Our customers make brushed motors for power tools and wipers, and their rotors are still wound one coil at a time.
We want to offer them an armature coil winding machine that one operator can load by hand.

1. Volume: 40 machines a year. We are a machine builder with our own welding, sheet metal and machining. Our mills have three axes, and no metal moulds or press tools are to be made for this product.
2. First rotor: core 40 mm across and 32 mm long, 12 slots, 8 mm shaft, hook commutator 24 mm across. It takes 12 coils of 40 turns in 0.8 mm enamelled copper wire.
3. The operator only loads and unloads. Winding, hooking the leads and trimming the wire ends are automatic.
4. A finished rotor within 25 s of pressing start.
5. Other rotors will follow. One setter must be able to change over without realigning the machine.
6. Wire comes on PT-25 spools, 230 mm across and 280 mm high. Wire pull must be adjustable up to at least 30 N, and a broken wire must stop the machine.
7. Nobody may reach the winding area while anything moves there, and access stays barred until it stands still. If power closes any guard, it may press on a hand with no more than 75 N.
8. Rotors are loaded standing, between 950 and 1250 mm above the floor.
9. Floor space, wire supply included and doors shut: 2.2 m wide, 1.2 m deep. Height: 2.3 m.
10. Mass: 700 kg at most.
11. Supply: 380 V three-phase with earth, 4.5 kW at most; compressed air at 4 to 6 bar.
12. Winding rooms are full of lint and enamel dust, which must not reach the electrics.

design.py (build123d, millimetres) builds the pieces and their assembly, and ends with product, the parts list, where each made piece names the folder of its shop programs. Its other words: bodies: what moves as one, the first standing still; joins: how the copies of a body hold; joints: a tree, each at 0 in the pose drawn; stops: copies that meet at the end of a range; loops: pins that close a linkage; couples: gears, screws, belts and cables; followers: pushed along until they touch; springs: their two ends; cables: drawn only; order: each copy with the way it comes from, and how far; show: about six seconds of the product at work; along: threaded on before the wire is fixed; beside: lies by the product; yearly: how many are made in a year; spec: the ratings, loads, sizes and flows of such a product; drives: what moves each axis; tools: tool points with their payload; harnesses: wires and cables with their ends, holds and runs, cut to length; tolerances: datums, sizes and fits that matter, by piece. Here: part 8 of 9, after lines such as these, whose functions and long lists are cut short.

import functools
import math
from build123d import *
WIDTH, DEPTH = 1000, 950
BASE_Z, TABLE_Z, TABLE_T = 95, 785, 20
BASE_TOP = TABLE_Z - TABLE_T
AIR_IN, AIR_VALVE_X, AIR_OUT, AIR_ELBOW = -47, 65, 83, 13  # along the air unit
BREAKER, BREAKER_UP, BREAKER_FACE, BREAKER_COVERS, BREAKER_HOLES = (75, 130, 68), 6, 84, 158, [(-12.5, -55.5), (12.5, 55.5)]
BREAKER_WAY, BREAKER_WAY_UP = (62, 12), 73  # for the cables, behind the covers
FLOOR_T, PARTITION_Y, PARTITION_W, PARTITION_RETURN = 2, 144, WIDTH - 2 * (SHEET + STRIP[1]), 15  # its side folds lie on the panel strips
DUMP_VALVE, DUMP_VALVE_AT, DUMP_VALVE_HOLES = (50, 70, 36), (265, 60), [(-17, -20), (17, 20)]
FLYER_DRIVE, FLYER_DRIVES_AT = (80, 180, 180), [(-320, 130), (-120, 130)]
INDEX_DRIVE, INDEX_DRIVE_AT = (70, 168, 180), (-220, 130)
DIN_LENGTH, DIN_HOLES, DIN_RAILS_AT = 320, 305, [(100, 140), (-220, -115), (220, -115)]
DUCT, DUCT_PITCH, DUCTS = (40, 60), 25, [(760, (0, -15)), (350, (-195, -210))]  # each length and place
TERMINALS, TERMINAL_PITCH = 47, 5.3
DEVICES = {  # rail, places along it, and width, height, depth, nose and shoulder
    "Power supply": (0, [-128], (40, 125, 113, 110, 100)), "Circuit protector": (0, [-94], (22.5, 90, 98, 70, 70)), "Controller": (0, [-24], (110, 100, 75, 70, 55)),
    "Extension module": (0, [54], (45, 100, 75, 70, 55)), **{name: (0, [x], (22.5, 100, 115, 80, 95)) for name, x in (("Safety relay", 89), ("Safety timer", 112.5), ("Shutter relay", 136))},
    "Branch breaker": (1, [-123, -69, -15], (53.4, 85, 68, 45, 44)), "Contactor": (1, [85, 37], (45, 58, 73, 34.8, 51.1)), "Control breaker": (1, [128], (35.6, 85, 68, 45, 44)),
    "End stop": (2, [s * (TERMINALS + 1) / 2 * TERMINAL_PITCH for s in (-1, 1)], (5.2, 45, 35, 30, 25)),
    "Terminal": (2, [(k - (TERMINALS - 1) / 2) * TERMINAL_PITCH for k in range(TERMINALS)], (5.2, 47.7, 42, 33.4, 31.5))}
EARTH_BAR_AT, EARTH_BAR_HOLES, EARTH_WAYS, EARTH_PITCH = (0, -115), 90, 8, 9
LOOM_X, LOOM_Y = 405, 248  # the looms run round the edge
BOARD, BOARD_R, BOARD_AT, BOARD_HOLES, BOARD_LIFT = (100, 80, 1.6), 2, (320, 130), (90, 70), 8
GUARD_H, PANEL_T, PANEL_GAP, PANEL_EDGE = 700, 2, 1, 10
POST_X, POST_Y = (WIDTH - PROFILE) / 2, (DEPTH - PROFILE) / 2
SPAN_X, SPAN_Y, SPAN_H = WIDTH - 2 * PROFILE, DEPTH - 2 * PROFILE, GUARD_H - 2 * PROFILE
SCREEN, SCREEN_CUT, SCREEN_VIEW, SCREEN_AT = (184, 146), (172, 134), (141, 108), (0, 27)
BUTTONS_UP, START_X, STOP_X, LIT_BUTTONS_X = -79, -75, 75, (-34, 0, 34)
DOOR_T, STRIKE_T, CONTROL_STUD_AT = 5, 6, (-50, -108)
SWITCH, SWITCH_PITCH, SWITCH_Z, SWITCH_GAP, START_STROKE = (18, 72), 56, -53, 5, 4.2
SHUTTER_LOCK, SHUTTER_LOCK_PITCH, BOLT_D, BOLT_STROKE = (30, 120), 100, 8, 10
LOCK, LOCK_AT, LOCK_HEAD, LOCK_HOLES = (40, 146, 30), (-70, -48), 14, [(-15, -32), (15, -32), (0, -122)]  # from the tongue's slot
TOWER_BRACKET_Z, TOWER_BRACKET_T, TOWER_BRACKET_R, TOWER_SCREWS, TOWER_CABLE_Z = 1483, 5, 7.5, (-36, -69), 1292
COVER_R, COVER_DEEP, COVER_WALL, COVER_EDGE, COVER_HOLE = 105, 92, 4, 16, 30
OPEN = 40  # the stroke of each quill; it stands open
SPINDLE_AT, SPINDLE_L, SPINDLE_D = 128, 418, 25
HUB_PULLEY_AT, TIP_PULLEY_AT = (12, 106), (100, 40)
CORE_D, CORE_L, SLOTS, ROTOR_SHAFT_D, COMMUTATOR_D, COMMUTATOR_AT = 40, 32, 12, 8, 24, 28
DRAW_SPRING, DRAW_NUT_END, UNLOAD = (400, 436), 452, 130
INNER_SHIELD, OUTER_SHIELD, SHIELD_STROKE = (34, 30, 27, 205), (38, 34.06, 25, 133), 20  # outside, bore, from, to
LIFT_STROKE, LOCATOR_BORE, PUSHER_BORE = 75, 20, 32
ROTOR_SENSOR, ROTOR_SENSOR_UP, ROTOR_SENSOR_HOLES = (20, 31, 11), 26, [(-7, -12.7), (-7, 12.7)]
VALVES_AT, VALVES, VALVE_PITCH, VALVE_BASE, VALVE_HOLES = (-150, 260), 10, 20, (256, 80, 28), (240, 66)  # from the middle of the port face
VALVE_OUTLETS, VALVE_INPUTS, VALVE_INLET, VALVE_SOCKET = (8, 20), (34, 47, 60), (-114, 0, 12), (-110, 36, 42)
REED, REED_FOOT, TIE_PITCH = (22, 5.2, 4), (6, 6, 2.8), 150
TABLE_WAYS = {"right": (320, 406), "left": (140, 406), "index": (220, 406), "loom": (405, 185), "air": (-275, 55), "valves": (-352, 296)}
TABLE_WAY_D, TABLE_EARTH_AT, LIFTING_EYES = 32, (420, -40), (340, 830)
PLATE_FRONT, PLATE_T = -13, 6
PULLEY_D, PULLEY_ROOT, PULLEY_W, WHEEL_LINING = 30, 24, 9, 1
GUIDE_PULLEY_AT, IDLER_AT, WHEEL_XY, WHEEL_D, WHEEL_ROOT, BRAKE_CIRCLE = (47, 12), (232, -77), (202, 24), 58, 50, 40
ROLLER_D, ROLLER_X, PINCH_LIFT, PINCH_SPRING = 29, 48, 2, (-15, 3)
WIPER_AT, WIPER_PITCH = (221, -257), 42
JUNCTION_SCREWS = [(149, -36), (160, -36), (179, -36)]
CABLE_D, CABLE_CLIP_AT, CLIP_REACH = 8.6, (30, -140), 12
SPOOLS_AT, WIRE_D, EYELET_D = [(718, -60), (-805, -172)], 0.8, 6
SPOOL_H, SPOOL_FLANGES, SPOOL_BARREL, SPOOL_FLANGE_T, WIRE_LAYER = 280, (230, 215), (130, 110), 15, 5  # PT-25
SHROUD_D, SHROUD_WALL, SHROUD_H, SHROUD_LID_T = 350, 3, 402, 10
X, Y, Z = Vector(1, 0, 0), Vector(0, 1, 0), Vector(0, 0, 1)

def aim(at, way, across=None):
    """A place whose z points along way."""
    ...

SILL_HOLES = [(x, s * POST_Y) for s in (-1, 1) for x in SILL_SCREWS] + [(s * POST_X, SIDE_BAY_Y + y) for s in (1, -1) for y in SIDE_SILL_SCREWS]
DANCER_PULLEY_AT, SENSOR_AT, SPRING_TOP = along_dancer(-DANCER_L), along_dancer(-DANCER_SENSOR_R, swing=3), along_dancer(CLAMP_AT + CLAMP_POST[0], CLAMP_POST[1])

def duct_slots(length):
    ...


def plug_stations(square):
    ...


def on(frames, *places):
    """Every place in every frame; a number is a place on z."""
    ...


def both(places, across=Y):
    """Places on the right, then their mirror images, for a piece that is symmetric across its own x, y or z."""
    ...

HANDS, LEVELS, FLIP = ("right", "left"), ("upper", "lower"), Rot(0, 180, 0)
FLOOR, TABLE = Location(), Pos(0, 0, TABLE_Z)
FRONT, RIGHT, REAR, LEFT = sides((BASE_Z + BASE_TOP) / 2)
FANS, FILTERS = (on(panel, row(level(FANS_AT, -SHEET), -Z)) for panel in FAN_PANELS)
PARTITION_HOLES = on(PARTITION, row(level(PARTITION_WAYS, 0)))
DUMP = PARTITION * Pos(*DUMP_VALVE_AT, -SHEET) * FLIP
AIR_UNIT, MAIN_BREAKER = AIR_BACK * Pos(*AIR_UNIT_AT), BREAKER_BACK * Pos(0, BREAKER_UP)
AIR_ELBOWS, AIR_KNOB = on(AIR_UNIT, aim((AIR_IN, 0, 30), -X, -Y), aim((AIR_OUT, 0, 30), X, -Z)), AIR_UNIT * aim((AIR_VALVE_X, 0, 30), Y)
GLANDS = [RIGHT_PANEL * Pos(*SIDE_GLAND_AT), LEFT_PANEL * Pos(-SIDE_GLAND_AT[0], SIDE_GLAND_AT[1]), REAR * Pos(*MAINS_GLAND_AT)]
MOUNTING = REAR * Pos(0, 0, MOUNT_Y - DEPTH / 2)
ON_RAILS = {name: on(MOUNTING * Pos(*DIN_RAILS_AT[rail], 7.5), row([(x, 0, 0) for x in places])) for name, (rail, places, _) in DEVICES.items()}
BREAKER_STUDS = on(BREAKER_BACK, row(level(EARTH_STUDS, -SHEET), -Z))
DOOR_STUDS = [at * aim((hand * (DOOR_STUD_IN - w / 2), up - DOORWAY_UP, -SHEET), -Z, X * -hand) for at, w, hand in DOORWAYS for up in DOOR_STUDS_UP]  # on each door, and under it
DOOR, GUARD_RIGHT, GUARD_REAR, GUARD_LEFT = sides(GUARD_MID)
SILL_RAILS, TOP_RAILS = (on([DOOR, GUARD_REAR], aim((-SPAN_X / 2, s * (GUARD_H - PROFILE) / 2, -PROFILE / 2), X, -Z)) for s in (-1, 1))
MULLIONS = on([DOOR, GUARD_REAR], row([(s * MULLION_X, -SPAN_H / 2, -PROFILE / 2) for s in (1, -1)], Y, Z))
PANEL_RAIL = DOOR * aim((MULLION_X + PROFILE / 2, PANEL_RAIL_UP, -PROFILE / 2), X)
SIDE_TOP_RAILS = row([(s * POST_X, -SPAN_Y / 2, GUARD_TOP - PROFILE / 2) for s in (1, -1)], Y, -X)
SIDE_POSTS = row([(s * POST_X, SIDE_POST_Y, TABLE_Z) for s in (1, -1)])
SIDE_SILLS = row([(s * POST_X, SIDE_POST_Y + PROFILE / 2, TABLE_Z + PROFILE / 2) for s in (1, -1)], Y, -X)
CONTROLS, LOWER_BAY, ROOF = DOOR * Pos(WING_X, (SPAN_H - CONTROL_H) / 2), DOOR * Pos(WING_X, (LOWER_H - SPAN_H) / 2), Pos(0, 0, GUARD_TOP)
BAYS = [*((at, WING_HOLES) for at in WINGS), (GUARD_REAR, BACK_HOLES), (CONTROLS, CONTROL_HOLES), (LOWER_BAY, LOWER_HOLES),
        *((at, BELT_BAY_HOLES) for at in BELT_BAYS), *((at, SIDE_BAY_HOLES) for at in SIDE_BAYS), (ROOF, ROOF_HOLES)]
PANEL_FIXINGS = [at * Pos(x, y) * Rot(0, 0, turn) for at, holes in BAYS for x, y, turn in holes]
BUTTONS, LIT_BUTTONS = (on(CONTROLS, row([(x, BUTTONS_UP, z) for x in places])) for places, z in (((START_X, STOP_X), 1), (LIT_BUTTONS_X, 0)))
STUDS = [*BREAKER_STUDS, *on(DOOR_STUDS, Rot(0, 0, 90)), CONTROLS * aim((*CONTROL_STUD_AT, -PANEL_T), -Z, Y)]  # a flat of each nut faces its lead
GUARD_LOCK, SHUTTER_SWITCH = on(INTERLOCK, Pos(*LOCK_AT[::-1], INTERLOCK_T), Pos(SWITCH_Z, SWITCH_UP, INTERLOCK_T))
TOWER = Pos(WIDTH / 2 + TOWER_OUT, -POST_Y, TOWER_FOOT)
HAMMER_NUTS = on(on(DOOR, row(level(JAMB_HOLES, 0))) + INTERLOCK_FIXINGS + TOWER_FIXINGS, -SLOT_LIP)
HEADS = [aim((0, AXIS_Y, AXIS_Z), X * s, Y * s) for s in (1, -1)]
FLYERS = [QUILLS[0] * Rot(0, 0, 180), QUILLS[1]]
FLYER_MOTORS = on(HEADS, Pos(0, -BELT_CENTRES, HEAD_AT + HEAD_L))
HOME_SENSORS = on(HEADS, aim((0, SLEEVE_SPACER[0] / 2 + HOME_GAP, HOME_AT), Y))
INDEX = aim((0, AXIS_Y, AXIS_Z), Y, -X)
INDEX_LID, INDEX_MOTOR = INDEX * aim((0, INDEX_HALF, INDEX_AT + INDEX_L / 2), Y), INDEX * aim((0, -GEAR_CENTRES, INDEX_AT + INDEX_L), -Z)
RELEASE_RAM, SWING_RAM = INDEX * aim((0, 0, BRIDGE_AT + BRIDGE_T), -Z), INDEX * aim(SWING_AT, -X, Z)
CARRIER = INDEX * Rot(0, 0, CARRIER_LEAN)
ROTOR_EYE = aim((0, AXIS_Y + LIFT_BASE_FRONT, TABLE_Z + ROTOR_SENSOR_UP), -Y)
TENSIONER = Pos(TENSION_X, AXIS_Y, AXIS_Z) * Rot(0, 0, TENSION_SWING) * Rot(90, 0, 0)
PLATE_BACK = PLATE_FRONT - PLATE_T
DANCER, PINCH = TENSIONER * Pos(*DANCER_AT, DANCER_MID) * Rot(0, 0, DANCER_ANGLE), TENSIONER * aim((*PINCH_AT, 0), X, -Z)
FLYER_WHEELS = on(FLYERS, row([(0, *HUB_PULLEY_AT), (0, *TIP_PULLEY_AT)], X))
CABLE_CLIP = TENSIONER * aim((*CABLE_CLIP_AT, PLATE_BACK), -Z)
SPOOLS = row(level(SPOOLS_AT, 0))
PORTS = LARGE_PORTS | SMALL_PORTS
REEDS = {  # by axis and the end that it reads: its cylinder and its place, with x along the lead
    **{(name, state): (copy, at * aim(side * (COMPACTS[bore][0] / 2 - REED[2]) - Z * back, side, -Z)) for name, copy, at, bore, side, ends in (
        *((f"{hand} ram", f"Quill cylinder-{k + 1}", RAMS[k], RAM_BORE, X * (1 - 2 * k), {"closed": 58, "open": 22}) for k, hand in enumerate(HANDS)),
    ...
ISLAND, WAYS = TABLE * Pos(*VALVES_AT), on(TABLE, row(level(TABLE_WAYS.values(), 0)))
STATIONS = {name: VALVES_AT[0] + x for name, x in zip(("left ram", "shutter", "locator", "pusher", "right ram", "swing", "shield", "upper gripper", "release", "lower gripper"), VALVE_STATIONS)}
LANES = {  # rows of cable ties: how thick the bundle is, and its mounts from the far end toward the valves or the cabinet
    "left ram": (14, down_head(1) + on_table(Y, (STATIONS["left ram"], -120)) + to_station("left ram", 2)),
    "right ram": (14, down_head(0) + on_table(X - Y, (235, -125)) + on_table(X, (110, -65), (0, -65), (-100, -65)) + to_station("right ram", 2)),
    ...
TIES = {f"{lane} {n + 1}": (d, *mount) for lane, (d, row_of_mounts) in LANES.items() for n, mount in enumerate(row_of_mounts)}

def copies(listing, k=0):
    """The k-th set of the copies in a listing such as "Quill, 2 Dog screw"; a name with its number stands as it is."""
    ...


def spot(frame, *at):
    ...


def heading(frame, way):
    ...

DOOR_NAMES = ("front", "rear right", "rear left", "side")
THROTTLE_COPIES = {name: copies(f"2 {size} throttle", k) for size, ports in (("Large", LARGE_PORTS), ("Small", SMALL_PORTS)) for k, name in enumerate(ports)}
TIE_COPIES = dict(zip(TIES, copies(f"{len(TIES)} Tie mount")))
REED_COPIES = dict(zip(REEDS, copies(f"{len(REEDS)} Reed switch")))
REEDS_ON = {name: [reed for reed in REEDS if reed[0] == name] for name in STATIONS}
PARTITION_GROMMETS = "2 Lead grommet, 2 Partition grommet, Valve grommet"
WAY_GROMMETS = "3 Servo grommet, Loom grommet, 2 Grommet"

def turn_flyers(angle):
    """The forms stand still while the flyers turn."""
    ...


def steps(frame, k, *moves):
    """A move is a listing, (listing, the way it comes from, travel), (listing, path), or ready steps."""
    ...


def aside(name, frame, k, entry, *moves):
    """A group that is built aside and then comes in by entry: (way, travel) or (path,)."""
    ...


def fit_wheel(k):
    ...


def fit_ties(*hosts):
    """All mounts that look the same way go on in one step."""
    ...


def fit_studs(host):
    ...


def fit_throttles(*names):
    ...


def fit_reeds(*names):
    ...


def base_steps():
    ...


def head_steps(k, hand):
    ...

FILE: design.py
def index_steps():
    return aside("indexer", INDEX, 0, ([Y * 8, Z * 145],), "Index housing",
                 aside("index drive", INDEX, 0, (Z, 50), "Index motor, Index motor shaft", ("Index pinion", -Z, 40), ("Pinion set screw", -Y, 15)), ("4 Index motor screw", Z, 130), ("Index wheel", [-Z * 8, Y * 170]),
                 aside("index spindle", INDEX, 0, (-Z, 160), "Index spindle", ("Collet pin", X, 15), ("Index bearing outer, Index bearing inner", Z, 160), ("Index spacer", Z, 145), ("Index key", X, 12)),
                 ("Index bearing outer-2, Index bearing inner-2", Z, 30), ("Index nut", Z, 20),
                 aside("collet", INDEX, 0, (-Z, 410), "Collet", ("Draw rod", Z, 20)), ("Draw spring", Z, 60), ("Draw nut", Z, 60), ("2 Pillar", Z, 20), ("Release bridge", Z, 20), ("2 Bridge screw", Z, 30),
                 aside("release", INDEX, 0, (Z, 30), "Release cylinder, Release piston", ("Release button", -Z, 20)), ("4 Release cylinder screw", Z, 80),
                 ("Shield holder", -Z, 210), ("4 Holder screw", -Z, 30), ("Shield cylinder, Shield piston", -Z, 30), ("4 Shield cylinder screw", -Z, 70),
                 aside("swing", SWING_RAM, 0, (-X, 30), "Swing cylinder, Swing piston", ("Swing bracket", Z, 20), ("4 Swing cylinder screw", -Z, 80), ("Swing eye", Z, 25)), ("2 Swing bracket screw", -Z, 80),
                 aside("grippers", CARRIER, 0, (-Z, 190), "Gripper carrier", ("2 Gripper tube", -Z, 20), ("Carrier pin", Z, 30), ("2 Gripper spring", Z, 135),
                       *(steps(CARRIER, k, ("Gripper cylinder, Gripper piston", Z, 20), ("4 Gripper cylinder screw", Z, 60), ("Gripper rod", -Z, 160)) for k in range(2))),
                 ("Carrier clip", -Z, 135), ("Inner shield", -Z, 180), ("Shield set screw", -X, 15), ("Shield rod", -Z, 20),
                 aside("outer shield", INDEX, 0, (-Z, 125), "Outer shield", ("Shield yoke", Z, 15)), ("Yoke screw", -Z, 30), ("Index lid", Y, 20), steps(INDEX, 2, ("4 Lid screw", Y, 20)))


def screwed_bar(copy, place, first, entry):
    """A profile whose core screws stand out of its ends, to slide into its neighbours' slots."""
    ends = [(f"Core screw-{first}", Z, 25)] if copy.startswith("Side post") else [(f"Core screw-{first}", -Z, 25), (f"Core screw-{first + 1}", Z, 25)]
    return aside(copy.lower().replace("-", " no ") + " screwed", FLOOR, 0, entry, steps(place, 0, copy, *ends))


def guard_steps():
    mullions, found = copies("Control mullion, 3 Mullion"), []
    for k, name in enumerate(("front", "rear")):
        across = X * (1 - 2 * k)
        found += aside(f"{name} guard frame", FLOOR, 0, (Z, 30), screwed_bar(f"Sill rail-{k + 1}", SILL_RAILS[k], 2 * k + 1, (Z, 10)),
                       *(screwed_bar(mullions[n], MULLIONS[n], 2 * n + 9, (across * s, 270)) for n, s in ((2 * k, 1), (2 * k + 1, -1))),
                       *([] if k else [screwed_bar("Panel rail-1", PANEL_RAIL, 17, (Z, 300))]), screwed_bar(f"Top rail-{k + 1}", TOP_RAILS[k], 2 * k + 5, (X, 750)),
                       (("Tower post-1, Corner post-1", "Corner post-2, Corner post-3")[k], Z, GUARD_H + 10))
    for k, hand in enumerate(HANDS):
        found += aside(f"{hand} guard frame", FLOOR, 0, (Z, GUARD_H + 10), screwed_bar(f"Side top rail-{k + 1}", SIDE_TOP_RAILS[k], 2 * k + 19, (Z, 10)),
                       screwed_bar(f"Side post-{k + 1}", SIDE_POSTS[k], k + 27, (-Y, 350)), screwed_bar(f"Side sill-{k + 1}", SIDE_SILLS[k], 2 * k + 23, (-Z, 40)))
    found += steps(FLOOR, 0, *(steps(FLOOR, k, ("Sill screw", Z, 45)) for k in range(len(SILL_HOLES))), ("4 Post cap", Z, 20), fit_ties("Control mullion", "Panel rail", "Tower post", "Side top rail", "Side post"),
                   ("Door magnet-1", Z, 15), ("Door magnet-2", -Z, 15), *(steps(at, k, ("Panel block", -X, 15)) for k, at in enumerate(PANEL_FIXINGS)))
    for k, at in enumerate(HAMMER_NUTS):
        found += [steps(at, k, ("Hammer nut", Z, 15))[0] | {"turn": {"at": spot(at), "axis": heading(at, Z), "angle": 90}}]
    covers = [aside(f"{hand} belt guard", HEADS[k], k, (Z, 200), "Belt panel", ("Belt shield", -Z, 20), ("Belt cover", Z, 20), ("4 Cover screw", -Z, 45), ("Cover bush", Z, 15), (f"Lid eyelet-{k + 3}", Z, 15)) for k, hand in enumerate(HANDS)]
    controls = aside("controls", CONTROLS, 0, (Z, 60), "Control panel", fit_studs("Control panel-1"), ("Touch panel, Touch screen", Z, 50), ("2 Legend plate", Z, 10), ("Start bezel, Start button", Z, 20), ("Stop bezel, Stop button", Z, 20),
                     *(steps(CONTROLS, k, ("Lit button, Button lens", Z, 40)) for k in range(3)), ("2 Button nut, 3 Lit button nut", -Z, 40), ("2 Contact block", -Z, 15))
    found += steps(DOOR, 0, ("Interlock plate", -X, 20), ("Strike screw-3, Strike screw-4, Strike screw-5, Guard lock", -X, 20), ("Shutter switch, Shutter bolt", -X, 20), ("5 Switch screw", -X, 45),
                   ("Wing panel-1, Lower panel", Z, 20), ("Wing panel-2, Wing panel-3, Back panel", -Z, 20), controls, *covers,
                   ("Side panel-1", X, 20), ("Side panel-2", -X, 20), ("Roof", Y, 20))
    screws = iter(copies(f"{len(PANEL_FIXINGS)} Panel screw"))
    found += [{"put": [next(screws) for _ in holes], "from": heading(at, Z), "travel": 20} for at, holes in BAYS]
    return found + steps(DOOR, 0,
                         aside("guard door", DOOR, 0, (Z, 70), "Guard door", ("Shutter bracket, 12 Pane spacer, 2 Strike", -Z, 20), ("Handle, 2 Strike washer", Z, 20), ("3 Shutter bracket screw, 2 Strike screw", Z, 20),
                               ("Tongue plate", -Z, 20), ("2 Handle screw, Lock tongue", -Z, 25), ("Clip screw-3, Clip screw-4", -Z, 50),
                               *(steps(DOOR, k, ("Jamb leaf, Door leaf", Z, 20)) for k in range(2)), ("4 Leaf screw", Z, 25), ("4 Leaf nut", -Z, 15), ("Pane", -Z, 50),
                               aside("shutter", DOOR, 0, (-Z, 30), "Shutter", ("Shutter arm, Switch arm", -Z, 15), ("4 Shutter screw", Z, 25), ("Switch actuator", -Z, 15), ("2 Actuator screw", -Z, 35)),
                               ("2 Shutter guide", Y, 600), ("2 Shutter bar", -Z, 20), ("12 Pane screw", Z, 40),
                               ("Shutter cylinder, Shutter piston", -Y, 270), fit_throttles("shutter")),
                         ("4 Jamb screw", Z, 20), ("Tower bracket", X, 20), ("2 Tower screw, Cable bush", X, 40),
                         aside("tower", FLOOR, 0, (Z, 45), "Tower, Tower pole, Green lens, Amber lens, Red lens", ("Pole nut-1", -Z, 45)), ("Pole nut-2", -Y, 40))


def tensioner_steps(k, hand):
    plate, dancer, pinch = both([TENSIONER], X)[k], both([DANCER])[k], both([PINCH])[k]
    out = X * (1 - 2 * k)
    return steps(FLOOR, k, aside(f"{hand} tensioner", plate, k, (Y, 40), "Tension plate", ("Tension post", Z, 20), ("3 Post screw, Dancer stop", -Z, 40), (f"Post eyelet-{2 * k + 1}", -out, 10), (f"Post eyelet-{2 * k + 2}", out, 10),
                                 ("Tension brake, Tension brake shaft", -Z, 45), ("Junction box, Wire sensor, Cable clip", -Z, 20), ("Sensor nut, Clip screw", -Z, 35), fit_ties(f"Tension plate-{k + 1}"),
                                 aside(f"{hand} bumper", plate, k, (Y, 35), "Bumper bracket", ("Bumper pad", -Y, 35)), ("2 Bumper screw", -Z, 20),
                                 ("3 Brake screw, 3 Junction screw, Dancer buffer", Z, 20), ("Brake wheel", Z, 30), ("Wheel set screw", Y, 15), fit_wheel(6 + 2 * k), fit_wheel(7 + 2 * k), fit_wheel(10 + k),
                                 aside(f"{hand} pinch", pinch, k, (-X, 40), "Pinch block", ("Pinch nut", -Z, 15), ("Pinch screw", -Z, 45), ("Spring seat", Z, 60), ("Pinch spring", Z, 60), ("Pinch plunger", Z, 40),
                                       steps(plate, k, ("Pinch knob", Y, 25)), fit_wheel(12 + k)), ("2 Pinch block screw", -Z, 20),
                                 aside(f"{hand} dancer", dancer, k, (Z, 30), "Dancer arm", ("Dancer bush, Spring clamp", Z, 15), ("Spring clamp screw", Z, 20), (f"Spring post-{2 * k + 1}", Z, 15),
                                       (f"Board screw-{k + 5}", Y * (1 - 2 * k), 12), ("Dancer weight", X, 15), (f"Dancer weight screw-{2 * k + 1}", X, 40), fit_wheel(4 + k)),
                                 (f"Dancer weight screw-{2 * k + 2}, Edge clip", out, 15), ("Dancer pivot, Spring anchor, Wiper base", Z, 30), ("Dancer nut", -Z, 15), (f"2 Anchor screw, Spring post-{2 * k + 2}, Felt-{2 * k + 1}", Z, 25), (f"Felt-{2 * k + 2}, Dancer spring", Z, 15), ("Wiper strap", Z, 15), ("2 Wiper screw, Wiper knob", Z, 35)),
                 ("Swivel stop", Y, 25), ("Lever stud, Lever grip", -Y, 50))


ORDER = [*base_steps(), *head_steps(0, "right"), *head_steps(1, "left"), *index_steps(), *steps(FLOOR, 0, ("12 Housing screw, 6 Housing dowel", Z, 45), ("Armature, Commutator", -Y, UNLOAD)),
         *fit_throttles("right ram", "left ram", "release", "shield", "swing", "upper gripper", "lower gripper"), *fit_ties("Flyer housing", "Index housing", "Release cylinder"),
         *fit_reeds("right ram", "left ram", "release", "shield", "swing", "upper gripper"), *steps(REEDS["lower gripper", "shut"][1], 0, (REED_COPIES["lower gripper", "shut"], [Z * 7, Y * 50])), *guard_steps(),
         *(step for k, hand in enumerate(HANDS) for step in tensioner_steps(k, hand) + steps(FLOOR, k, ("Spool, Wire pack", Z, 30), ("Shroud", Z, 290), ("Shroud lid", Z, 20), ("Lid eyelet", Z, 15)))]


# ======== Wire and cables


def lead(body, frame, at, way, k=0):
    """A point of a cable and its direction; on the left, the mirror image."""
    flip = lambda v: [v[0] * (1 - 2 * k), *v[1:]]
    return [body, flip(spot(frame, *at)), flip(heading(frame, Vector(way).normalized()))]


def winding_wire(k, hand):
    plate, spindle, r = f"{hand} tensioner", f"{hand} spindle", (PULLEY_ROOT + WIRE_D) / 2
    around = lambda body, at, r, degrees, sense: lead(body, TENSIONER * Pos(*at) * Rot(0, 0, degrees), (r, 0), Y * sense, k)
    return {"d": WIRE_D, "finish": "copper", "through": [
        lead("frame", SPOOLS[k], (SPOOL_BARREL[1] / 2 + 9, 0, SPOOL_H - 80), (1, 0, 1)), lead("frame", SPOOLS[k], (SPOOL_FLANGES[1] / 2 + 4, 0, SPOOL_H - 6), Z),
        lead("frame", SPOOLS[k], (0, 0, SHROUD_H - 4), Z), lead("frame", SPOOLS[k], (0, 0, SHROUD_H + SHROUD_LID_T + 4), Z),
        lead(plate, TENSIONER, (WIPER_AT[0], WIPER_AT[1] - 25), Y, k), around(plate, IDLER_AT, r, 180, -1),
        *(around(plate, (*WHEEL_XY, (a - 220) / 360), (WHEEL_ROOT + WIRE_D) / 2, a, 1) for a in range(0, 441, 55)),
        *(around(f"{hand} dancer", DANCER_PULLEY_AT, r, a, 1) for a in (80, 180)), *(around(plate, GUIDE_PULLEY_AT, r, a, -1) for a in (0, -90)), lead(plate, TENSIONER, (-17, 0), -X, k),
        lead("frame", HEADS[k], (0, 0, WIDTH / 2 + COVER_DEEP + 5), -Z), lead(spindle, FLYERS[k], (0, 0, SPINDLE_AT + SPINDLE_L + 2), -Z), lead(spindle, FLYERS[k], (0, -0.5, HUB_PULLEY_AT[1]), -Z),
        *(lead(spindle, FLYER_WHEELS[2 * k + n] * Rot(0, 0, a), (r, 0), Y * sense) for n, a, sense in ((0, 245, 1), (1, 65, -1), (1, -15, -1), (1, -80, -1))),
        lead("collet", FLYERS[k], (0, CORE_D / 2 - 1, 5 - OPEN), (0, -1, -0.6))]}


# Supply: 380 V three-phase and earth, 20 A, by a 4x2.5 cable through the rear gland to the main breaker, and by a second one on to the cabinet.
#   Through both contactors to the branch breakers (10 A) and the drives: flyers 4 A each, indexer 2 A; screened motor cables and encoder cables through the table's grommets.
#   Each flyer drive lifts its motor's holding brake (24 V, 0.5 A) by two more cores of that cable, and lets it fall with torque off.
#   Through the control breaker (2 A) to the 24 V supply, 5 A, and its protector, 2 A a branch: controls, safety, field devices, brakes.
# Outputs: the drives by the servo bus; ten valves by the island's 32x0.25; three lights and buzzer by the tower's 5x0.5; the buttons' lamps by the panel's 18x0.34; two set points for the brake board.
# Inputs: start and lit buttons by the panel's cable; home sensors, reed switches and the rotor sensor through the island; each wire sensor, with its hysteresis brake, by the tensioner's 5x0.75.
# The stop button and the guard lock, two channels each, open the safety relay. Each contactor hangs on an output of its own, the dump valve and the shutter relay on the third.
#   The first lit button resets it, through the contactors' mirror contacts; the green one only starts.
# The shutter's switch, two channels, closes the shutter relay only with the shutter down and bolted; the controller drops that relay at the end of each cycle.
#   It passes the first two outputs on to the drives' safe torque off, and cuts both poles of all valves but those of shutter, collet and grippers (a lit button opens these, to lay a wire in by hand):
#   by their springs, the forms stay open and pusher, shield and carrier at rest; the locator's bistable valve stays as it is.
# Guard door and shutter are locked by springs. The controller can free each only through its contact of the safety timer, 3 s after both channels of torque off have fallen.
# Each move waits for the switch at the end of the one before. The forms close only on a rotor that the sensor sees, and only if the locator has reached its upper switch since the flyers last turned.
# Earth: the mains core ends on a stud of the frame; straps bond the cabinet doors to it, and the earth bar the drives, motors, supply and its 0 V, table and control panel.
CABLES = [winding_wire(k, hand) for k, hand in enumerate(HANDS)]


# ======== Harnesses

PLUG_LENGTHS = {"ferrule": 5, "ring": 11, "RJ45": 22, "M8": 30, "M12": 40, "M17": 52, "D-sub": 34, "pluggable": 10, "solder": 1, "spring": 2}
STRAIGHT_END = 8
TIED, SLEEVED, DRESSED, FITTED = {"cover": "ties"}, {"cover": "sleeve"}, {"dressed": True}, {"fitted_in_place": True}


def leaving(node, toward):
    """Where a run leaves an end or a hold, and which way."""
    at = Vector(node["at"])
    if "out" in node:
        return at + Vector(node["out"]) * PLUG_LENGTHS.get(node["by"].split()[0], 0), Vector(node["out"])
    along = Vector(node["along"]).normalized()
    return at, along * math.copysign(1, along.dot(Vector(toward) - at))


def cut_length(first, points, last, dressed):
    """Of a run through the points: straight from one to the next if it is dressed, else in even bends."""
    (start, out), (finish, back) = leaving(first, [*points, last["at"]][0]), leaving(last, [first["at"], *points][-1])
    straight = 0 if dressed else STRAIGHT_END
    places = [start + out * straight, *map(Vector, points), finish + back * straight]
    ways, length = [out, *((c - a).normalized() for a, c in zip(places, places[2:])), -back], 2 * straight
    for a, b, u, v in zip(places, places[1:], ways, ways[1:]):
        chord = (b - a).length
        handle = lambda way: way * chord * 2 / (3 + 3 * max(way.dot(b - a) / chord, 0))
        length += chord if dressed else Edge.make_bezier(a, a + handle(u), b - handle(v), b).length
    return math.ceil(round(length, 2))


def tie_hold(name):
    d, _, at = TIES[name]
    return {"tie": TIE_COPIES[name], "at": spot(at, 0, 0, 5 + d / 2), "along": heading(at, X)}


def loom(name, ends, ways, holds=None, **content):
    """A harness that branches. A way names ends, holds and ties in turn; between two may stand points to lead it by, and the length of a loop; words for the run come last."""
    holds, runs = {tie: tie_hold(tie) for tie in TIES if any(tie in way for way in ways)} | (holds or {}), []
    for way in ways:
        words = way[-1] if isinstance(way[-1], dict) else {}
        named, via = [n for n, stage in enumerate(way) if isinstance(stage, str)], [way[0]]
        for a, b in zip(named, named[1:]):
            points, loops = ([stage for stage in way[a:b] if isinstance(stage, kind)] for kind in (tuple, int))
            via += [*(loops or [cut_length((ends | holds)[way[a]], points, (ends | holds)[way[b]], "dressed" in words)]), *map(list, points), way[b]]
        runs.append({"via": via, **words})
    return {"name": name, "ends": ends, "holds": holds, "runs": runs, **content}


def harness(name, ends, way, cable, holds=None):
    """One cable between two ends."""
    first, last = ends
    return loom(name, ends, [[first, *way, last]], holds, cables=[{"from": first, "to": last, **cable}])


def lane(name):
    return [f"{name} {n + 1}" for n in range(len(LANES[name][1]))]


def end(copy, by, frame, at, out, **more):
    return {"on": copy, "by": by, "at": spot(frame, *at), "out": heading(frame, out), **more}


def fork(at, along):
    return {"at": list(at), "along": list(along)}


def stripped(at, along):
    return {"by": "strip", **fork(at, along)}


def earth_ring(k, out):
    return {"on": f"Earth stud-{k + 1}", "by": "ring M5", "at": spot(STUDS[k], 0, 0, 0.8), "out": list(out), "row": heading(STUDS[k], Z)}


def over_plate(*at):
    return tuple(spot(MOUNTING, *at))


def through_partition(k, name="partition"):
    """The hold that a way's grommet gives."""
    return {name: {"by": copies(PARTITION_GROMMETS)[k], "at": spot(PARTITION_HOLES[k], 0, 0, 1.5), "along": [0, 1, 0]}}


def through_table(name):
    """The hold that a way's grommet gives."""
    return {"grommet": {"by": dict(zip(TABLE_WAYS, copies(WAY_GROMMETS)))[name], "at": [*TABLE_WAYS[name], TABLE_Z + 3.5], "along": [0, 0, -1]}}


def cores(*wires):
    return [[net, str(n + 1), str(n + 1), colour, amps] for n, (net, colour, amps) in enumerate(wires)]


def multicore(kind, d, nets):
    return {"kind": kind, "d": d, "cores": cores(*((net.split("/")[0], colour, 0.25) for net, colour in zip(nets.split(), 4 * CORE_COLOURS)))}


def daisy_chains(pins, wire):
    """Wires that take each net from pin to pin, in the order of the ends; pins names each end's nets, and a branch of a net is net/branch."""
    last, wires = {}, []
    for name, nets in pins.items():
        for n, branch in enumerate(nets.split(), 1):
            net = branch.split("/")[0]
            wires += [[net, last[branch], f"{name}.{n}", *wire(net)]] if branch in last else []
            last[branch] = f"{name}.{n}"
    return wires


def control_wire(net):
    if net.startswith("PE"):
        return "1.5 mm2 flex green-yellow", 0
    return "0.5 mm2 flex " + {"+24V": "red", "0V": "white"}.get(net, "blue"), 2 if net in ("+24V", "0V") else 0.3


def power_wire(mm2, amps):
    return lambda net: (f"{mm2} mm2 flex green-yellow", 0) if net == "PE" else (f"{mm2} mm2 flex black", amps)


def numbered(name, count=3):
    return " ".join(f"{name}{n + 1}" for n in range(count))


def screw_terminals(name, k, side, pitch, shift=0, upper_tier=False):
    """A row on the top (1) or the bottom (-1) of a device on a rail."""
    _, h, _, nose, shoulder = DEVICES[name][2]
    at = (shift, side * nose / 2, shoulder + 10) if upper_tier else (shift, side * h / 2, 0.55 * shoulder)
    return end(f"{name}-{k + 1}", "ferrule", ON_RAILS[name][k], at, Y * side, row=heading(REAR, X), pitch=pitch)


def terminals(first, count, side):
    return screw_terminals("Terminal", first + count // 2, side, TERMINAL_PITCH, (count % 2 - 1) * TERMINAL_PITCH / 2)


def earth_ways(first, count, side):
    at = ((first + (count - EARTH_WAYS) / 2) * EARTH_PITCH, 6 * side, 4)
    return end("Earth bar-1", "ferrule", MOUNTING * Pos(*EARTH_BAR_AT), at, Y * side, row=heading(REAR, X), pitch=EARTH_PITCH)


CORE_COLOURS = ("brown", "blue", "black", "white", "grey", "pink", "green", "yellow", "red", "violet")
FIELD = {  # the cables that end on the terminals, from the left: kind, diameter and nets
    "lower fan": ("2x0.34 cable", 4.2, "+24V/field 0V"), "upper fan": ("2x0.34 cable", 4.2, "+24V/field 0V"), "tower": ("5x0.5 cable", 7, "GREEN 0V AMBER RED BUZZER"),
    "right tensioner": ("5x0.75 robot cable", CABLE_D, "+24V/field 0V WIRE1 BRAKE+ BRAKE1-"),
    "panel": ("18x0.34 cable", 9.5, "+24V 0V START KEY2 KEY3 LAMP1 LAMP2 LAMP3 RESET MIRROR S11 LINK1 S21 LINK2"),
    "door": ("6x0.34 cable", 6, "LINK1 S12 LINK2 S22 UNLOCK 0V"), "shutter": ("6x0.34 cable", 6, "SH11 SH12 SH21 SH22 FREE 0V"),
    "dump valve": ("2x0.5 cable", 5, "SAFE3 0V"), "left tensioner": ("5x0.75 robot cable", CABLE_D, "+24V/field 0V WIRE2 BRAKE+ BRAKE2-")}
TERMINAL_OWNERS = [name for name, (*_, nets) in FIELD.items() for _ in nets.split()]
SERVO_DRIVES = {"right": ("Flyer drive-1", FLYER_DRIVE, FLYER_DRIVES_AT[0]), "index": ("Index drive-1", INDEX_DRIVE, INDEX_DRIVE_AT), "left": ("Flyer drive-2", FLYER_DRIVE, FLYER_DRIVES_AT[1])}
WIRED = "End stop-2"  # the cabinet is wired once this is on


def field_cables(*names):
    """Their ends under the terminals, and the cables."""
    return ({f"{name} terminals": terminals(TERMINAL_OWNERS.index(name), TERMINAL_OWNERS.count(name), -1) for name in names},
            [{"from": name, "to": f"{name} terminals", **multicore(*FIELD[name])} for name in names])


def tensioner_lead(k, hand):
    """Its end, its holds and its way to the partition."""
    via = lambda *points: [(x * (1 - 2 * k), y, z) for x, y, z in points]
    box, clip = both(on(TENSIONER, Pos(*JUNCTION_SCREWS[0], PLATE_BACK)))[k], both([CABLE_CLIP])[k]
    return ({f"{hand} tensioner": end(f"Junction box-{k + 1}", "ferrule", box, (-10, 0, -11), -X, row=[0, 0, 1], pitch=2.5, after=f"@{hand} tensioner")},
            {f"{hand} plate 1": tie_hold(f"{hand} plate 1") | {"after": f"@{hand} tensioner"},
             "clip": {"by": f"Cable clip-{k + 1}", "at": spot(clip, -CLIP_REACH, 0, CABLE_D / 2 + 1.3), "along": [0, 0, -1], "after": f"@{hand} tensioner"},
             "gland": {"by": f"Gland-{k + 1}", "at": spot(GLANDS[k], 0, 0, 10), "along": heading(GLANDS[k], -Z)}, **through_partition(k)},
            [f"{hand} tensioner", f"{hand} plate 1", "clip", 470, *via((705, -248, 775), (693, -255, 718), (627, -270, 668)), "gland", *via((450, -220, 668)), *lane(f"{hand} wall"), "partition"])


def tensioner_wiring(k, hand):
    """The leads of the sensor and the brake, behind the plate."""
    place = lambda at, out: both([TENSIONER * aim(at, out, X)])[k]
    on_part = lambda name, by, at, out, **more: end(f"{name}-{k + 1}", by, place(at, out), (0, 0, 0), Z, row=heading(place(at, out), X), **more)
    x, y = JUNCTION_SCREWS[0]
    sensor = {"sensor": on_part("Wire sensor", "lead", (*SENSOR_AT, PLATE_FRONT - 30), -Z), "box": on_part("Junction box", "ferrule", (x - 2, y + 10, PLATE_BACK - 11), Y, pitch=2.5)}
    brake = {"brake": on_part("Tension brake", "lead", (WHEEL_XY[0], WHEEL_XY[1] - 20, PLATE_BACK - 50), -Z), "box": on_part("Junction box", "ferrule", (x + 10, y, PLATE_BACK - 22), -Z, pitch=2.5)}
    return [harness(f"{hand.title()} wire sensor", sensor, lane(f"{hand} sensor"), multicore("3x0.14 robot cable", 3.5, f"+24V 0V WIRE{k + 1}")),
            harness(f"{hand.title()} brake", brake, [100], multicore("2x0.34 cable", 4.2, f"BRAKE+ BRAKE{k + 1}-"))]


def right_loom():
    """Controls, guard lock, shutter switch and tower, over the guard's frame and round the mounting plate; the right tensioner and the fans join them there."""
    box, holds, way = tensioner_lead(0, "right")
    rail, cables = field_cables("lower fan", "upper fan", "tower", "right tensioner", "panel", "door", "shutter")
    screen, across, guard = CONTROLS * Pos(*SCREEN_AT), heading(CONTROLS, X), lane("guard")
    controls = {"stop": end("Contact block-2", "ferrule", BUTTONS[1], (0, 0, -47), -Z, row=across, pitch=6),
                **{f"key {k + 1}": end(f"Lit button-{k + 1}", "solder", LIT_BUTTONS[k], (0, 0, -32), -Z, row=across, pitch=2.5) for k in (2, 1, 0)},
                "start": end("Contact block-1", "ferrule", BUTTONS[0], (0, 0, -47), -Z, row=across, pitch=6), "screen": end("Touch panel-1", "pluggable 5.08 2", screen, (-60, -50, -42), -Z, row=across)}
    pins = {"panel": FIELD["panel"][2], "stop": "S11 LINK1 S21 LINK2", **{f"key {n}": f"+24V KEY{n} LAMP{n} 0V" for n in (3, 2)}, "key 1": "RESET MIRROR LAMP1 0V", "start": "+24V START", "screen": "+24V 0V"}
    earths = {"earth bar": "PE/panel PE/table", "panel stud": "PE/panel", "table": "PE/table"}
    ends = {**box, **rail, **controls, "panel": stripped((485, -420, 1290), Z), "tower": end("Tower pole-1", "spring", TOWER, (0, 0, 0), -Z, row=[0, 1, 0], pitch=1.4, after="@tower"),
            "door": end("Guard lock-1", "spring", GUARD_LOCK, (-LOCK[0] / 2, -100, LOCK[2] / 2), -X, row=[0, 0, 1], pitch=1.4), "shutter": end("Shutter switch-1", "lead", SHUTTER_SWITCH, (-SHUTTER_LOCK[0] / 2, 15, SWITCH[0] / 2), -X),
            "screen data": end("Touch panel-1", "RJ45", screen, (55, -50, -42), -Z, row=across),
            "controller": end("Controller-1", "RJ45", ON_RAILS["Controller"][0], (-44, 50, 14), Y, row=heading(REAR, X), keyed="label"),
            "earth bar": earth_ways(6, 2, -1), "panel stud": earth_ring(len(STUDS) - 1, X), "table": end("Earth screw-1", "ring M5", TABLE, TABLE_EARTH_AT, Y, row=[0, 0, 1]),
            **{f"{name} fan": end(f"Fan frame-{k + 1}", "lead", FANS[k], (-56, 30, 38), Z) for k, name in enumerate(LEVELS)}}
    holds |= {**{name: fork(spot(CONTROLS, x, BUTTONS_UP, -72), X) for name, x in (("left keys", -10), ("right keys", 55), ("all keys", 95))}, "under table": fork((*TABLE_WAYS["loom"], 730), Z), **through_table("loom")}
    ways = [*([name, "left keys"] for name in ("start", "screen", "key 1")), ["key 2", "right keys"], ["key 3", "right keys"], ["stop", "all keys"], ["left keys", "right keys", "all keys", "panel", TIED],
            ["tower", (533, -POST_Y, 1330), (WIDTH / 2, -POST_Y, TOWER_CABLE_Z), (SPAN_X / 2, -POST_Y, TOWER_CABLE_Z), (452, -430, 1305), guard[0]], ["panel", guard[0]],
            ["door", (232, -380, 1005), (242, -425, 1050), *lane("lock"), "door 1"], ["shutter", (234, -377, 1186), (250, -420, 1193), "door 1"], [*lane("door"), guard[0]],
            ["screen data", (452, -382, 1318), guard[0]], ["table", guard[-1]],
            ["panel stud", tuple(spot(CONTROLS * Pos(*CONTROL_STUD_AT), 30, 0, -PANEL_T - 2.5)), (370, -441, 1221), "door 2"],
            [*guard, (415, 140, TABLE_Z + 50), "grommet", "under table", *lane("right edge"), *lane("bottom edge"), TIED], ["under table", *lane("top edge"), "controller"],
            [*way, "right edge 2"], ["upper fan", "right edge 2"], ["lower fan", "bottom edge 1"], ["bottom edge 4", over_plate(24, 26 - LOOM_Y, 12), "earth bar"], *([f"bottom edge {5 + k // 4}", name] for k, name in enumerate(rail))]
    return loom("Right loom", ends, ways, holds, after="@controls", cables=[*cables, {"kind": "Cat6", "d": 6, "from": "screen data", "to": "controller"}],
                wires=daisy_chains(pins, lambda net: ("0.34 mm2 flex blue", 0.3)) + daisy_chains(earths, power_wire(2.5, 0)))


def left_loom():
    (box, holds, way), (rail, cables) = tensioner_lead(1, "left"), field_cables("dump valve", "left tensioner")
    ends, edge = {**box, **rail, "dump valve": end("Dump valve-1", "lead", DUMP, (-DUMP_VALVE[0] / 2 - 20, 11, 18), Y)}, lane("left edge")
    return loom("Left loom", ends, [[*way, edge[0]], ["dump valve", *lane("dump valve"), (-434, PARTITION_Y - 30, 574), "valve grommet", edge[0]], [*edge, TIED], *([edge[-1], name] for name in rail)],
                holds | through_partition(4, "valve grommet"), cables=cables)


def door_straps():
    ring = lambda n: earth_ring(len(BREAKER_STUDS) + n, heading(DOOR_STUDS[n], X))
    return [loom(f"{name.capitalize()} door strap", {"door": ring(2 * k), "frame": ring(2 * k + 1)}, [["door", 210, tuple(spot(DOOR_STUDS[2 * k], 40, 0, 45)), "frame"]],
                 wires=daisy_chains({"door": "PE", "frame": "PE"}, power_wire(4, 0))) for k, name in enumerate(DOOR_NAMES)]


def ducted(name, k, high, rows, wire):
    """Wires in a duct, at a height over the plate. A row is its end, its place on the plate, its nets and, where it is set, the length of its run into the duct."""
    length, (middle, up) = DUCTS[k]
    slots = {row: min((middle + x for x in duct_slots(length)), key=lambda x: abs(x - at[0])) for row, (_, at, *_) in rows.items()}
    order, duct = sorted(rows, key=slots.get), {"in": f"{('Upper', 'Lower')[k]} duct-1"}
    forks = sorted({slots[row] for row in order[1:-1]})
    nearest = lambda x: f"fork {forks.index(min(forks, key=lambda other: abs(other - x))) + 1}"
    through = lambda row: [over_plate(slots[row], up + math.copysign(out, rows[row][1][1] - up), high) for out in (DUCT[0] / 2 + 6, DUCT[0] / 2 - 10)]
    return loom(name, {row: rows[row][0] for row in order}, [[*map(nearest, forks), duct], *([row, *rows[row][3:], *through(row), nearest(slots[row]), DRESSED] for row in order)],
                {nearest(x): fork(over_plate(x + DUCT_PITCH / 2, up, high), X) for x in forks}, after=WIRED, wires=daisy_chains({row: rows[row][2] for row in order}, wire))


def on_plate(at, nets):
    return at, tuple((MOUNTING.inverse() * Pos(*at["at"])).position), nets


def cabinet_wiring():
    poles = lambda name, k, side, nets: on_plate(screw_terminals(name, k, side, 10 if name == "Contactor" else 17.8), nets)
    signals = lambda name, shift, nets, **tier: on_plate(screw_terminals(name, 0, -1, 3.5, shift, **tier), nets)
    header = lambda ref, x, nets, length: ({"board": "Brake board-1", "ref": ref, "keyed": "label"}, (BOARD_AT[0] + x, BOARD_AT[1]), nets, length)
    under = lambda copy, size, at, x, z, pitch, nets: on_plate(end(copy, "ferrule", MOUNTING * Pos(*at), (x, 20 - size[1] / 2, z), -Y, row=heading(REAR, X), pitch=pitch), nets)
    lines = dict(zip(SERVO_DRIVES, "ABC"))
    return [
        ducted("Line wiring", 1, 28, {"second contactor": poles("Contactor", 1, -1, numbered("T")), **{f"breaker {k + 1}": poles("Branch breaker", k, -1, numbered("T")) for k in range(3)}}, power_wire(2.5, 10)),
        ducted("Drive wiring", 0, 44, {
            **{f"contactor {k + 1}": poles("Contactor", k, 1, numbered("K")) for k in range(2)}, **{f"breaker {k + 1}": poles("Branch breaker", k, 1, numbered(line)) for k, line in enumerate("ABC")},
            **{f"{name} drive": under(*SERVO_DRIVES[name], 0, 68, 7.5, f"{numbered(line)} PE/{line}") for name, line in lines.items()}, "control breaker": poles("Control breaker", 0, 1, "D1 D2"),
            "supply": on_plate(screw_terminals("Power supply", 0, -1, 7.5), "D1 D2 PE/D"), "earth bar": on_plate(earth_ways(2, 4, 1), "PE/A PE/B PE/C PE/D")}, power_wire(2.5, 10)),
        ducted("Control wiring", 0, 18, {
            **{f"{name} terminals {k // 5 + 1}": on_plate(terminals(TERMINAL_OWNERS.index(name) + k, len(group), 1), " ".join(group))
               for name, (*_, nets) in FIELD.items() for k in (0, 5, 10) if (group := nets.split()[k:k + 5])},
            **{f"coil {k + 1}": on_plate(screw_terminals("Contactor", k, 1, 5, 12, True), nets) for k, nets in enumerate(("SAFE1 0V MIRROR BETWEEN", "SAFE2 0V BETWEEN +24V/safety"))},
            **{f"{name} torque off": under(*drive, 25, 58, 3.5, "STO1 STO2 0V" + (" +24V/brakes" if name in HANDS else "")) for name, drive in SERVO_DRIVES.items()},
            "supply": signals("Power supply", 14, "+24V/supply 0V PE>0V", upper_tier=True), "earth bar": on_plate(earth_ways(0, 1, 1), "PE>0V"),
            "protector": signals("Circuit protector", 0, "+24V/supply +24V +24V/safety +24V/field +24V/brakes"),
            "inputs": signals("Controller", -35, "+24V 0V START KEY2 KEY3 WIRE1 WIRE2"), "outputs": signals("Controller", 10, "GREEN AMBER RED BUZZER LAMP1 LAMP2 LAMP3 OPEN LOAD"),
            "set points": signals("Controller", 38, "SET1 SET2 SAFE3 RUN STO1"), "module": signals("Extension module", 0, "+24V/field 0V TOOL+"),
            "safety inputs": signals("Safety relay", -1, "S11 S12 S21 S22"), "safety outputs": signals("Safety relay", 0, "+24V/safety 0V RESET SAFE1 SAFE2 SAFE3", upper_tier=True),
            "shutter inputs": signals("Shutter relay", 0, "SH11 SH12 SH21 SH22 TOOL+"), "shutter outputs": signals("Shutter relay", 0, "RUN 0V SAFE1 STO1 SAFE2 STO2", upper_tier=True),
            "timer": signals("Safety timer", 0, "+24V/safety 0V STO1 STO2 OPEN UNLOCK"), "timer outputs": signals("Safety timer", 0, "LOAD FREE", upper_tier=True),
            "board": header("J1", -45, "+24V/brakes 0V SET1 SET2", 140), "right brake": header("J2", 5, "BRAKE+ BRAKE1-", 180), "left brake": header("J3", 30, "BRAKE+ BRAKE2-", 140)}, control_wire)]

def mains_cables():
    """To the main breaker's top, and from its bottom to the cabinet; each earth core has its own stud, and the most slack."""
    def at_breaker(k, side):
        return {"breaker": end("Main breaker-1", "ferrule", MAIN_BREAKER, (0, side * (BREAKER[1] / 2 - 14), 27), Y * side, row=[1, 0, 0], pitch=BREAKER[0] / 3),
                "stud": earth_ring(k, Z * side), "jacket": stripped(spot(MAIN_BREAKER, 0, 105 * side, -22), Z)}
    cable = lambda line, to: [{"kind": "4x2.5 cable", "d": 10, "from": "jacket", "to": to, "cores": cores(*zip(numbered(line).split(), ("brown", "black", "grey"), [11] * 3), ("PE", "green-yellow", 0))}]
    pins = lambda line: {"breaker": numbered(line), "stud": "PE", "jacket": numbered(line) + " PE"}
    tails = lambda side: [["breaker", 90, *(tuple(spot(MAIN_BREAKER, 0, side * BREAKER_WAY_UP, z)) for z in (27, -22)), "jacket", SLEEVED | DRESSED], ["stud", 110, "jacket"]]
    up, (contactor, control) = DUCTS[1][1][1], (DIN_RAILS_AT[1][0] + DEVICES[name][1][0] for name in ("Contactor", "Control breaker"))
    cabinet = {"cabinet": stripped(over_plate(contactor - 65, up, 46), X), "contactor": screw_terminals("Contactor", 0, -1, 10), "control": screw_terminals("Control breaker", 0, -1, 17.8),
               "earth bar": earth_ways(1, 1, -1)}
    inside = {"cabinet": numbered("F") + " PE", "contactor": numbered("F"), "control": "F1 F2", "earth bar": "PE"}
    branches = [["fork", over_plate(x, up + 8, high), over_plate(x, up + 26, high), name, DRESSED] for name, x, high in (("contactor", -145, 42), ("control", -95, 38), ("earth bar", -45, 14))]
    return [loom("Mains", at_breaker(0, 1) | {"supply": {"by": "open", "at": spot(GLANDS[2], 0, 0, 90), "out": [0, -1, 0]}},
                 [*tails(1), ["jacket", *lane("mains")[:-2], "partition", *lane("mains")[-2:], "gland", "supply"]],
                 {"gland": {"by": "Mains gland-1", "at": spot(GLANDS[2], 0, 0, 10), "along": [0, 1, 0]}, **through_partition(2)}, after=WIRED, cables=cable("L", "supply"), wires=daisy_chains(pins("L"), power_wire(2.5, 11))),
            loom("Feeder", at_breaker(1, -1) | cabinet, [*tails(-1), ["jacket", *lane("feeder"), "partition", over_plate(-390, up, 46), over_plate(-340, up, 46), "cabinet"], ["cabinet", "fork"], *branches],
                 {"fork": fork(over_plate(contactor - 30, up, 46), X), **through_partition(3)}, after=WIRED, cables=cable("F", "cabinet"),
                 wires=[wire for nets in (pins("F"), inside) for wire in daisy_chains(nets, power_wire(2.5, 11))])]


def island_cable():
    """Coils and inputs, through the table to the extension module and the controller; the common of the tooling's coils goes to the shutter relay."""
    pins = {"outputs": numbered("VALVE", VALVES + 1) + " 0V", "inputs": numbered("SENSOR", 11) + " +24V", "more inputs": numbered("CHECK", len(REEDS) + len(HANDS) + 1 - 11), "relay": "TOOL-"}
    ends = {"island": end("Valve island-1", "D-sub 37", ISLAND, VALVE_SOCKET, -X, row=[0, 1, 0]), "jacket": stripped(over_plate(250, LOOM_Y, 10.5), X),
            "outputs": screw_terminals("Extension module", 0, 1, 3.5), "inputs": screw_terminals("Extension module", 0, 1, 3.5, upper_tier=True),
            "more inputs": screw_terminals("Controller", 0, 1, 3.5, 38), "relay": screw_terminals("Shutter relay", 0, 1, 3.5)}
    nets = " ".join(pins.values())
    return loom("Valves", ends, [["island", "grommet", "valves 1", "jacket"], *(["jacket", name] for name in pins)], through_table("valves"),
                cables=[{"from": "island", "to": "jacket", **multicore("32x0.25 cable", 11, nets)}], wires=daisy_chains({"jacket": nets, **pins}, lambda net: ("0.25 mm2 flex blue", 0.25)))


def drive_socket(name, by, across, up, deep):
    copy, size, at = SERVO_DRIVES[name]
    return end(copy, by, MOUNTING * Pos(*at, size[2]), (0.2 * size[0] * across, up, -deep), Z, row=[0, 0, 1], keyed="label")


def servo_bus():
    outs = [end("Controller-1", "RJ45", ON_RAILS["Controller"][0], (-40, 0, 75), Z, row=[0, 0, 1], keyed="label"), *(drive_socket(name, "RJ45", 1, -50, 6) for name in ("left", "index"))]
    return [harness(f"Bus {k + 1}", {"out": out, "in": drive_socket(name, "RJ45", 1, -19, 6)}, [length], {"kind": "Cat6", "d": 5})
            for k, (out, name, length) in enumerate(zip(outs, reversed(SERVO_DRIVES), (250, 150, 150)))]


def air_supply():
    """From the air unit through the dump valve to the valve island."""
    port, tube = lambda s: end("Dump valve-1", "fitting", DUMP, (0, s * DUMP_VALVE[1] / 2, DUMP_VALVE[2] / 2), Y * s), {"kind": "PU hose 8x6", "d": 8}
    return [harness("Air supply", {"unit": end("Air elbow-2", "fitting", AIR_ELBOWS[1], (22, 0, AIR_ELBOW), X), "valve": port(-1)}, lane("air"), tube),
            harness("Island supply", {"valve": port(1), "inlet": end("Valve island-1", "fitting", ISLAND, VALVE_INLET, -Y)},
                    ["island 1", "grommet", (-273, 88, TABLE_Z + 38), "island 2"], tube, through_table("air"))]


def motor_socket(copy, by, frame, square, n, side):
    return end(copy, by, frame, (side * 0.15 * square, 0.56 * square, plug_stations(square)[n]), X * side)


def servo_cables(name, power, encoder, amps, meet=0, brake=()):
    """Tied together on the table from the tie where they meet, and down through the grommet over their drive."""
    ties, poles = lane(f"{name} servo"), 4 + len(brake)
    way = Vector(*TABLE_WAYS[name], TABLE_Z)
    arch = way + (TIES[ties[-1]][2].position - way).normalized() * 55 + Z * 60
    ends = {"motor": power, "encoder": encoder, "power": drive_socket(name, f"pluggable 5.08 {poles}", -1, 15, 7) | FITTED, "feedback": drive_socket(name, "RJ45", 1, 31, 6) | FITTED}
    windings = [(f"{name} {net}", colour, amps) for net, colour in zip("UVW", ("brown", "black", "grey"))]
    return loom(f"{name.title()} motor", ends, [["motor", ties[meet]], ["encoder", ties[0]], [*ties, tuple(arch), "grommet", "fork", TIED], ["fork", "power"], ["fork", "feedback"]],
                {"fork": fork((way.X, way.Y + 6, BASE_TOP - 90), Z), **through_table(name)},
                cables=[{"kind": f"{poles}x1 screened cable", "d": 9 if brake else 8, "from": "motor", "to": "power", "cores": cores(*windings, ("PE", "green-yellow", 0), *brake)},
                        {"kind": "encoder data cable", "d": 6, "from": "encoder", "to": "feedback", "amps": 0.2}])


LOOPS = {  # from a cylinder to its first tie, where the way is not plain: both hoses and the switches' leads
    "shutter": ([450], [420]), "upper gripper": ([(-75, -80, 1175)], [(-70, -60, 1180)], [(-70, -65, 1165)]), "shield": ([], [108, (-116, -10, 1125)], [], []),
    "release": ([], [], [92]), **{f"{hand} ram": ([], [], [], [], [(s * 428, -226, 1240)]) for hand, s in zip(HANDS, (1, -1))}}


def cylinder_lines(name):
    """Both hoses and the leads of its switches, tied together, from a cylinder to its station of the valve island."""
    ties, x = lane(name), STATIONS[name] - VALVES_AT[0]
    far = {f"port {side}": end(copy, "fitting", at, (19, 0, 9), X) for side, copy, at in zip("AB", THROTTLE_COPIES[name], PORTS[name])}
    far |= {f"{reed[1]} switch": end(REED_COPIES[reed], "lead", REEDS[reed][1], (REED[0] / 2 - 3, 0, REED[2]), Z) for reed in REEDS_ON[name]}
    if name == "locator":
        far["rotor"] = end("Rotor sensor-1", "lead", ROTOR_EYE, (-ROTOR_SENSOR[0] / 2, -5, ROTOR_SENSOR[2] / 2), -X)
    far |= {"home": end(f"Home sensor-{k + 1}", "lead", HOME_SENSORS[k], (0, 0, 50), Z) for k, hand in enumerate(HANDS) if name == f"{hand} ram"}
    sockets = [end("Valve island-1", by, ISLAND, (x, 0, z), -Y, keyed="label") for by, heights in (("fitting", VALVE_OUTLETS), ("M8 4", VALVE_INPUTS)) for z in heights]
    near = {f"{line} socket": socket for line, socket in zip(far, sockets)}
    kinds = 2 * [{"kind": "PU hose 6x4", "d": 6}] + 3 * [{"kind": "4x0.14 robot cable", "d": 3.9, "amps": 0.02}]
    return loom(f"{name.capitalize()} lines", far | near, [*([line, *loop, ties[0]] for line, loop in zip(far, LOOPS.get(name, 5 * [[]]))), [*ties, TIED], *([ties[-1], socket] for socket in near)],
                cables=[{"from": line, "to": socket, **kind} for line, socket, kind in zip(far, near, kinds)])


HARNESSES = [
    *mains_cables(), *cabinet_wiring(), *servo_bus(), right_loom(), left_loom(), *door_straps(), island_cable(), *air_supply(),
    *(lead for k, hand in enumerate(HANDS) for lead in tensioner_wiring(k, hand)), *map(cylinder_lines, STATIONS),
    *(servo_cables(hand, *(motor_socket(f"Flyer motor-{k + 1}", by, FLYER_MOTORS[k], 130, n, 1 - 2 * k) for n, by in enumerate(("M17 6", "M12 8"))), 5.4,
                   brake=[(f"{hand} HOLD+", "red", 0.5), (f"{hand} HOLD-", "white", 0.5)]) for k, hand in enumerate(HANDS)),
    servo_cables("index", motor_socket("Index motor-1", "M17 4", INDEX_MOTOR, 80, 0, -1), end("Index motor-1", "M12 8", INDEX_MOTOR, (0, 52, plug_stations(80)[1]), Y), 3, meet=1)]


# ======== One cycle of work


def pair(name, value, sides=HANDS):
    return {f"{side} {name}": value for side in sides}


def wind(angle):
    """The flyers draw wire, which turns every wheel on its way; the fans run meanwhile."""
    drawn = angle * 2 * (CORE_D + CORE_L) / math.pi
    return turn_flyers(angle) | pair("fan", angle, LEVELS) | {f"{hand} {name}": round(drawn / d) for hand, s in zip(HANDS, (1, -1)) for name, d in (
        ("fixed roller", -s * ROLLER_D), ("loose roller", s * ROLLER_D), ("idler pulley", -s * PULLEY_ROOT), ("brake wheel", s * WHEEL_ROOT),
        ("dancer pulley", s * PULLEY_ROOT), ("guide pulley", -s * PULLEY_ROOT), ("hub pulley", PULLEY_ROOT), ("tip pulley", -PULLEY_ROOT))}


def act(seconds, *moves, **more):
    return {"move": {name: value for move in moves for name, value in move.items()}, "seconds": seconds, **more}


def hook(turns):
    """The fingers lay the leads on the commutator, and the flyers draw them under the hooks."""
    return [act(0.1, {"shield": SHIELD_STROKE}), act(0.25, {"pusher": LIFT_STROKE}), act(0.1, wind(turns + HOOKED)), act(0.25, {"pusher": 0})]


TAUT, SLACK = pair("dancer", 2), pair("dancer", -8)
HOOKING, HOOKED, CATCHING, PARKED = 115, 135, 158, 270  # angles of the flyers, taught for each armature
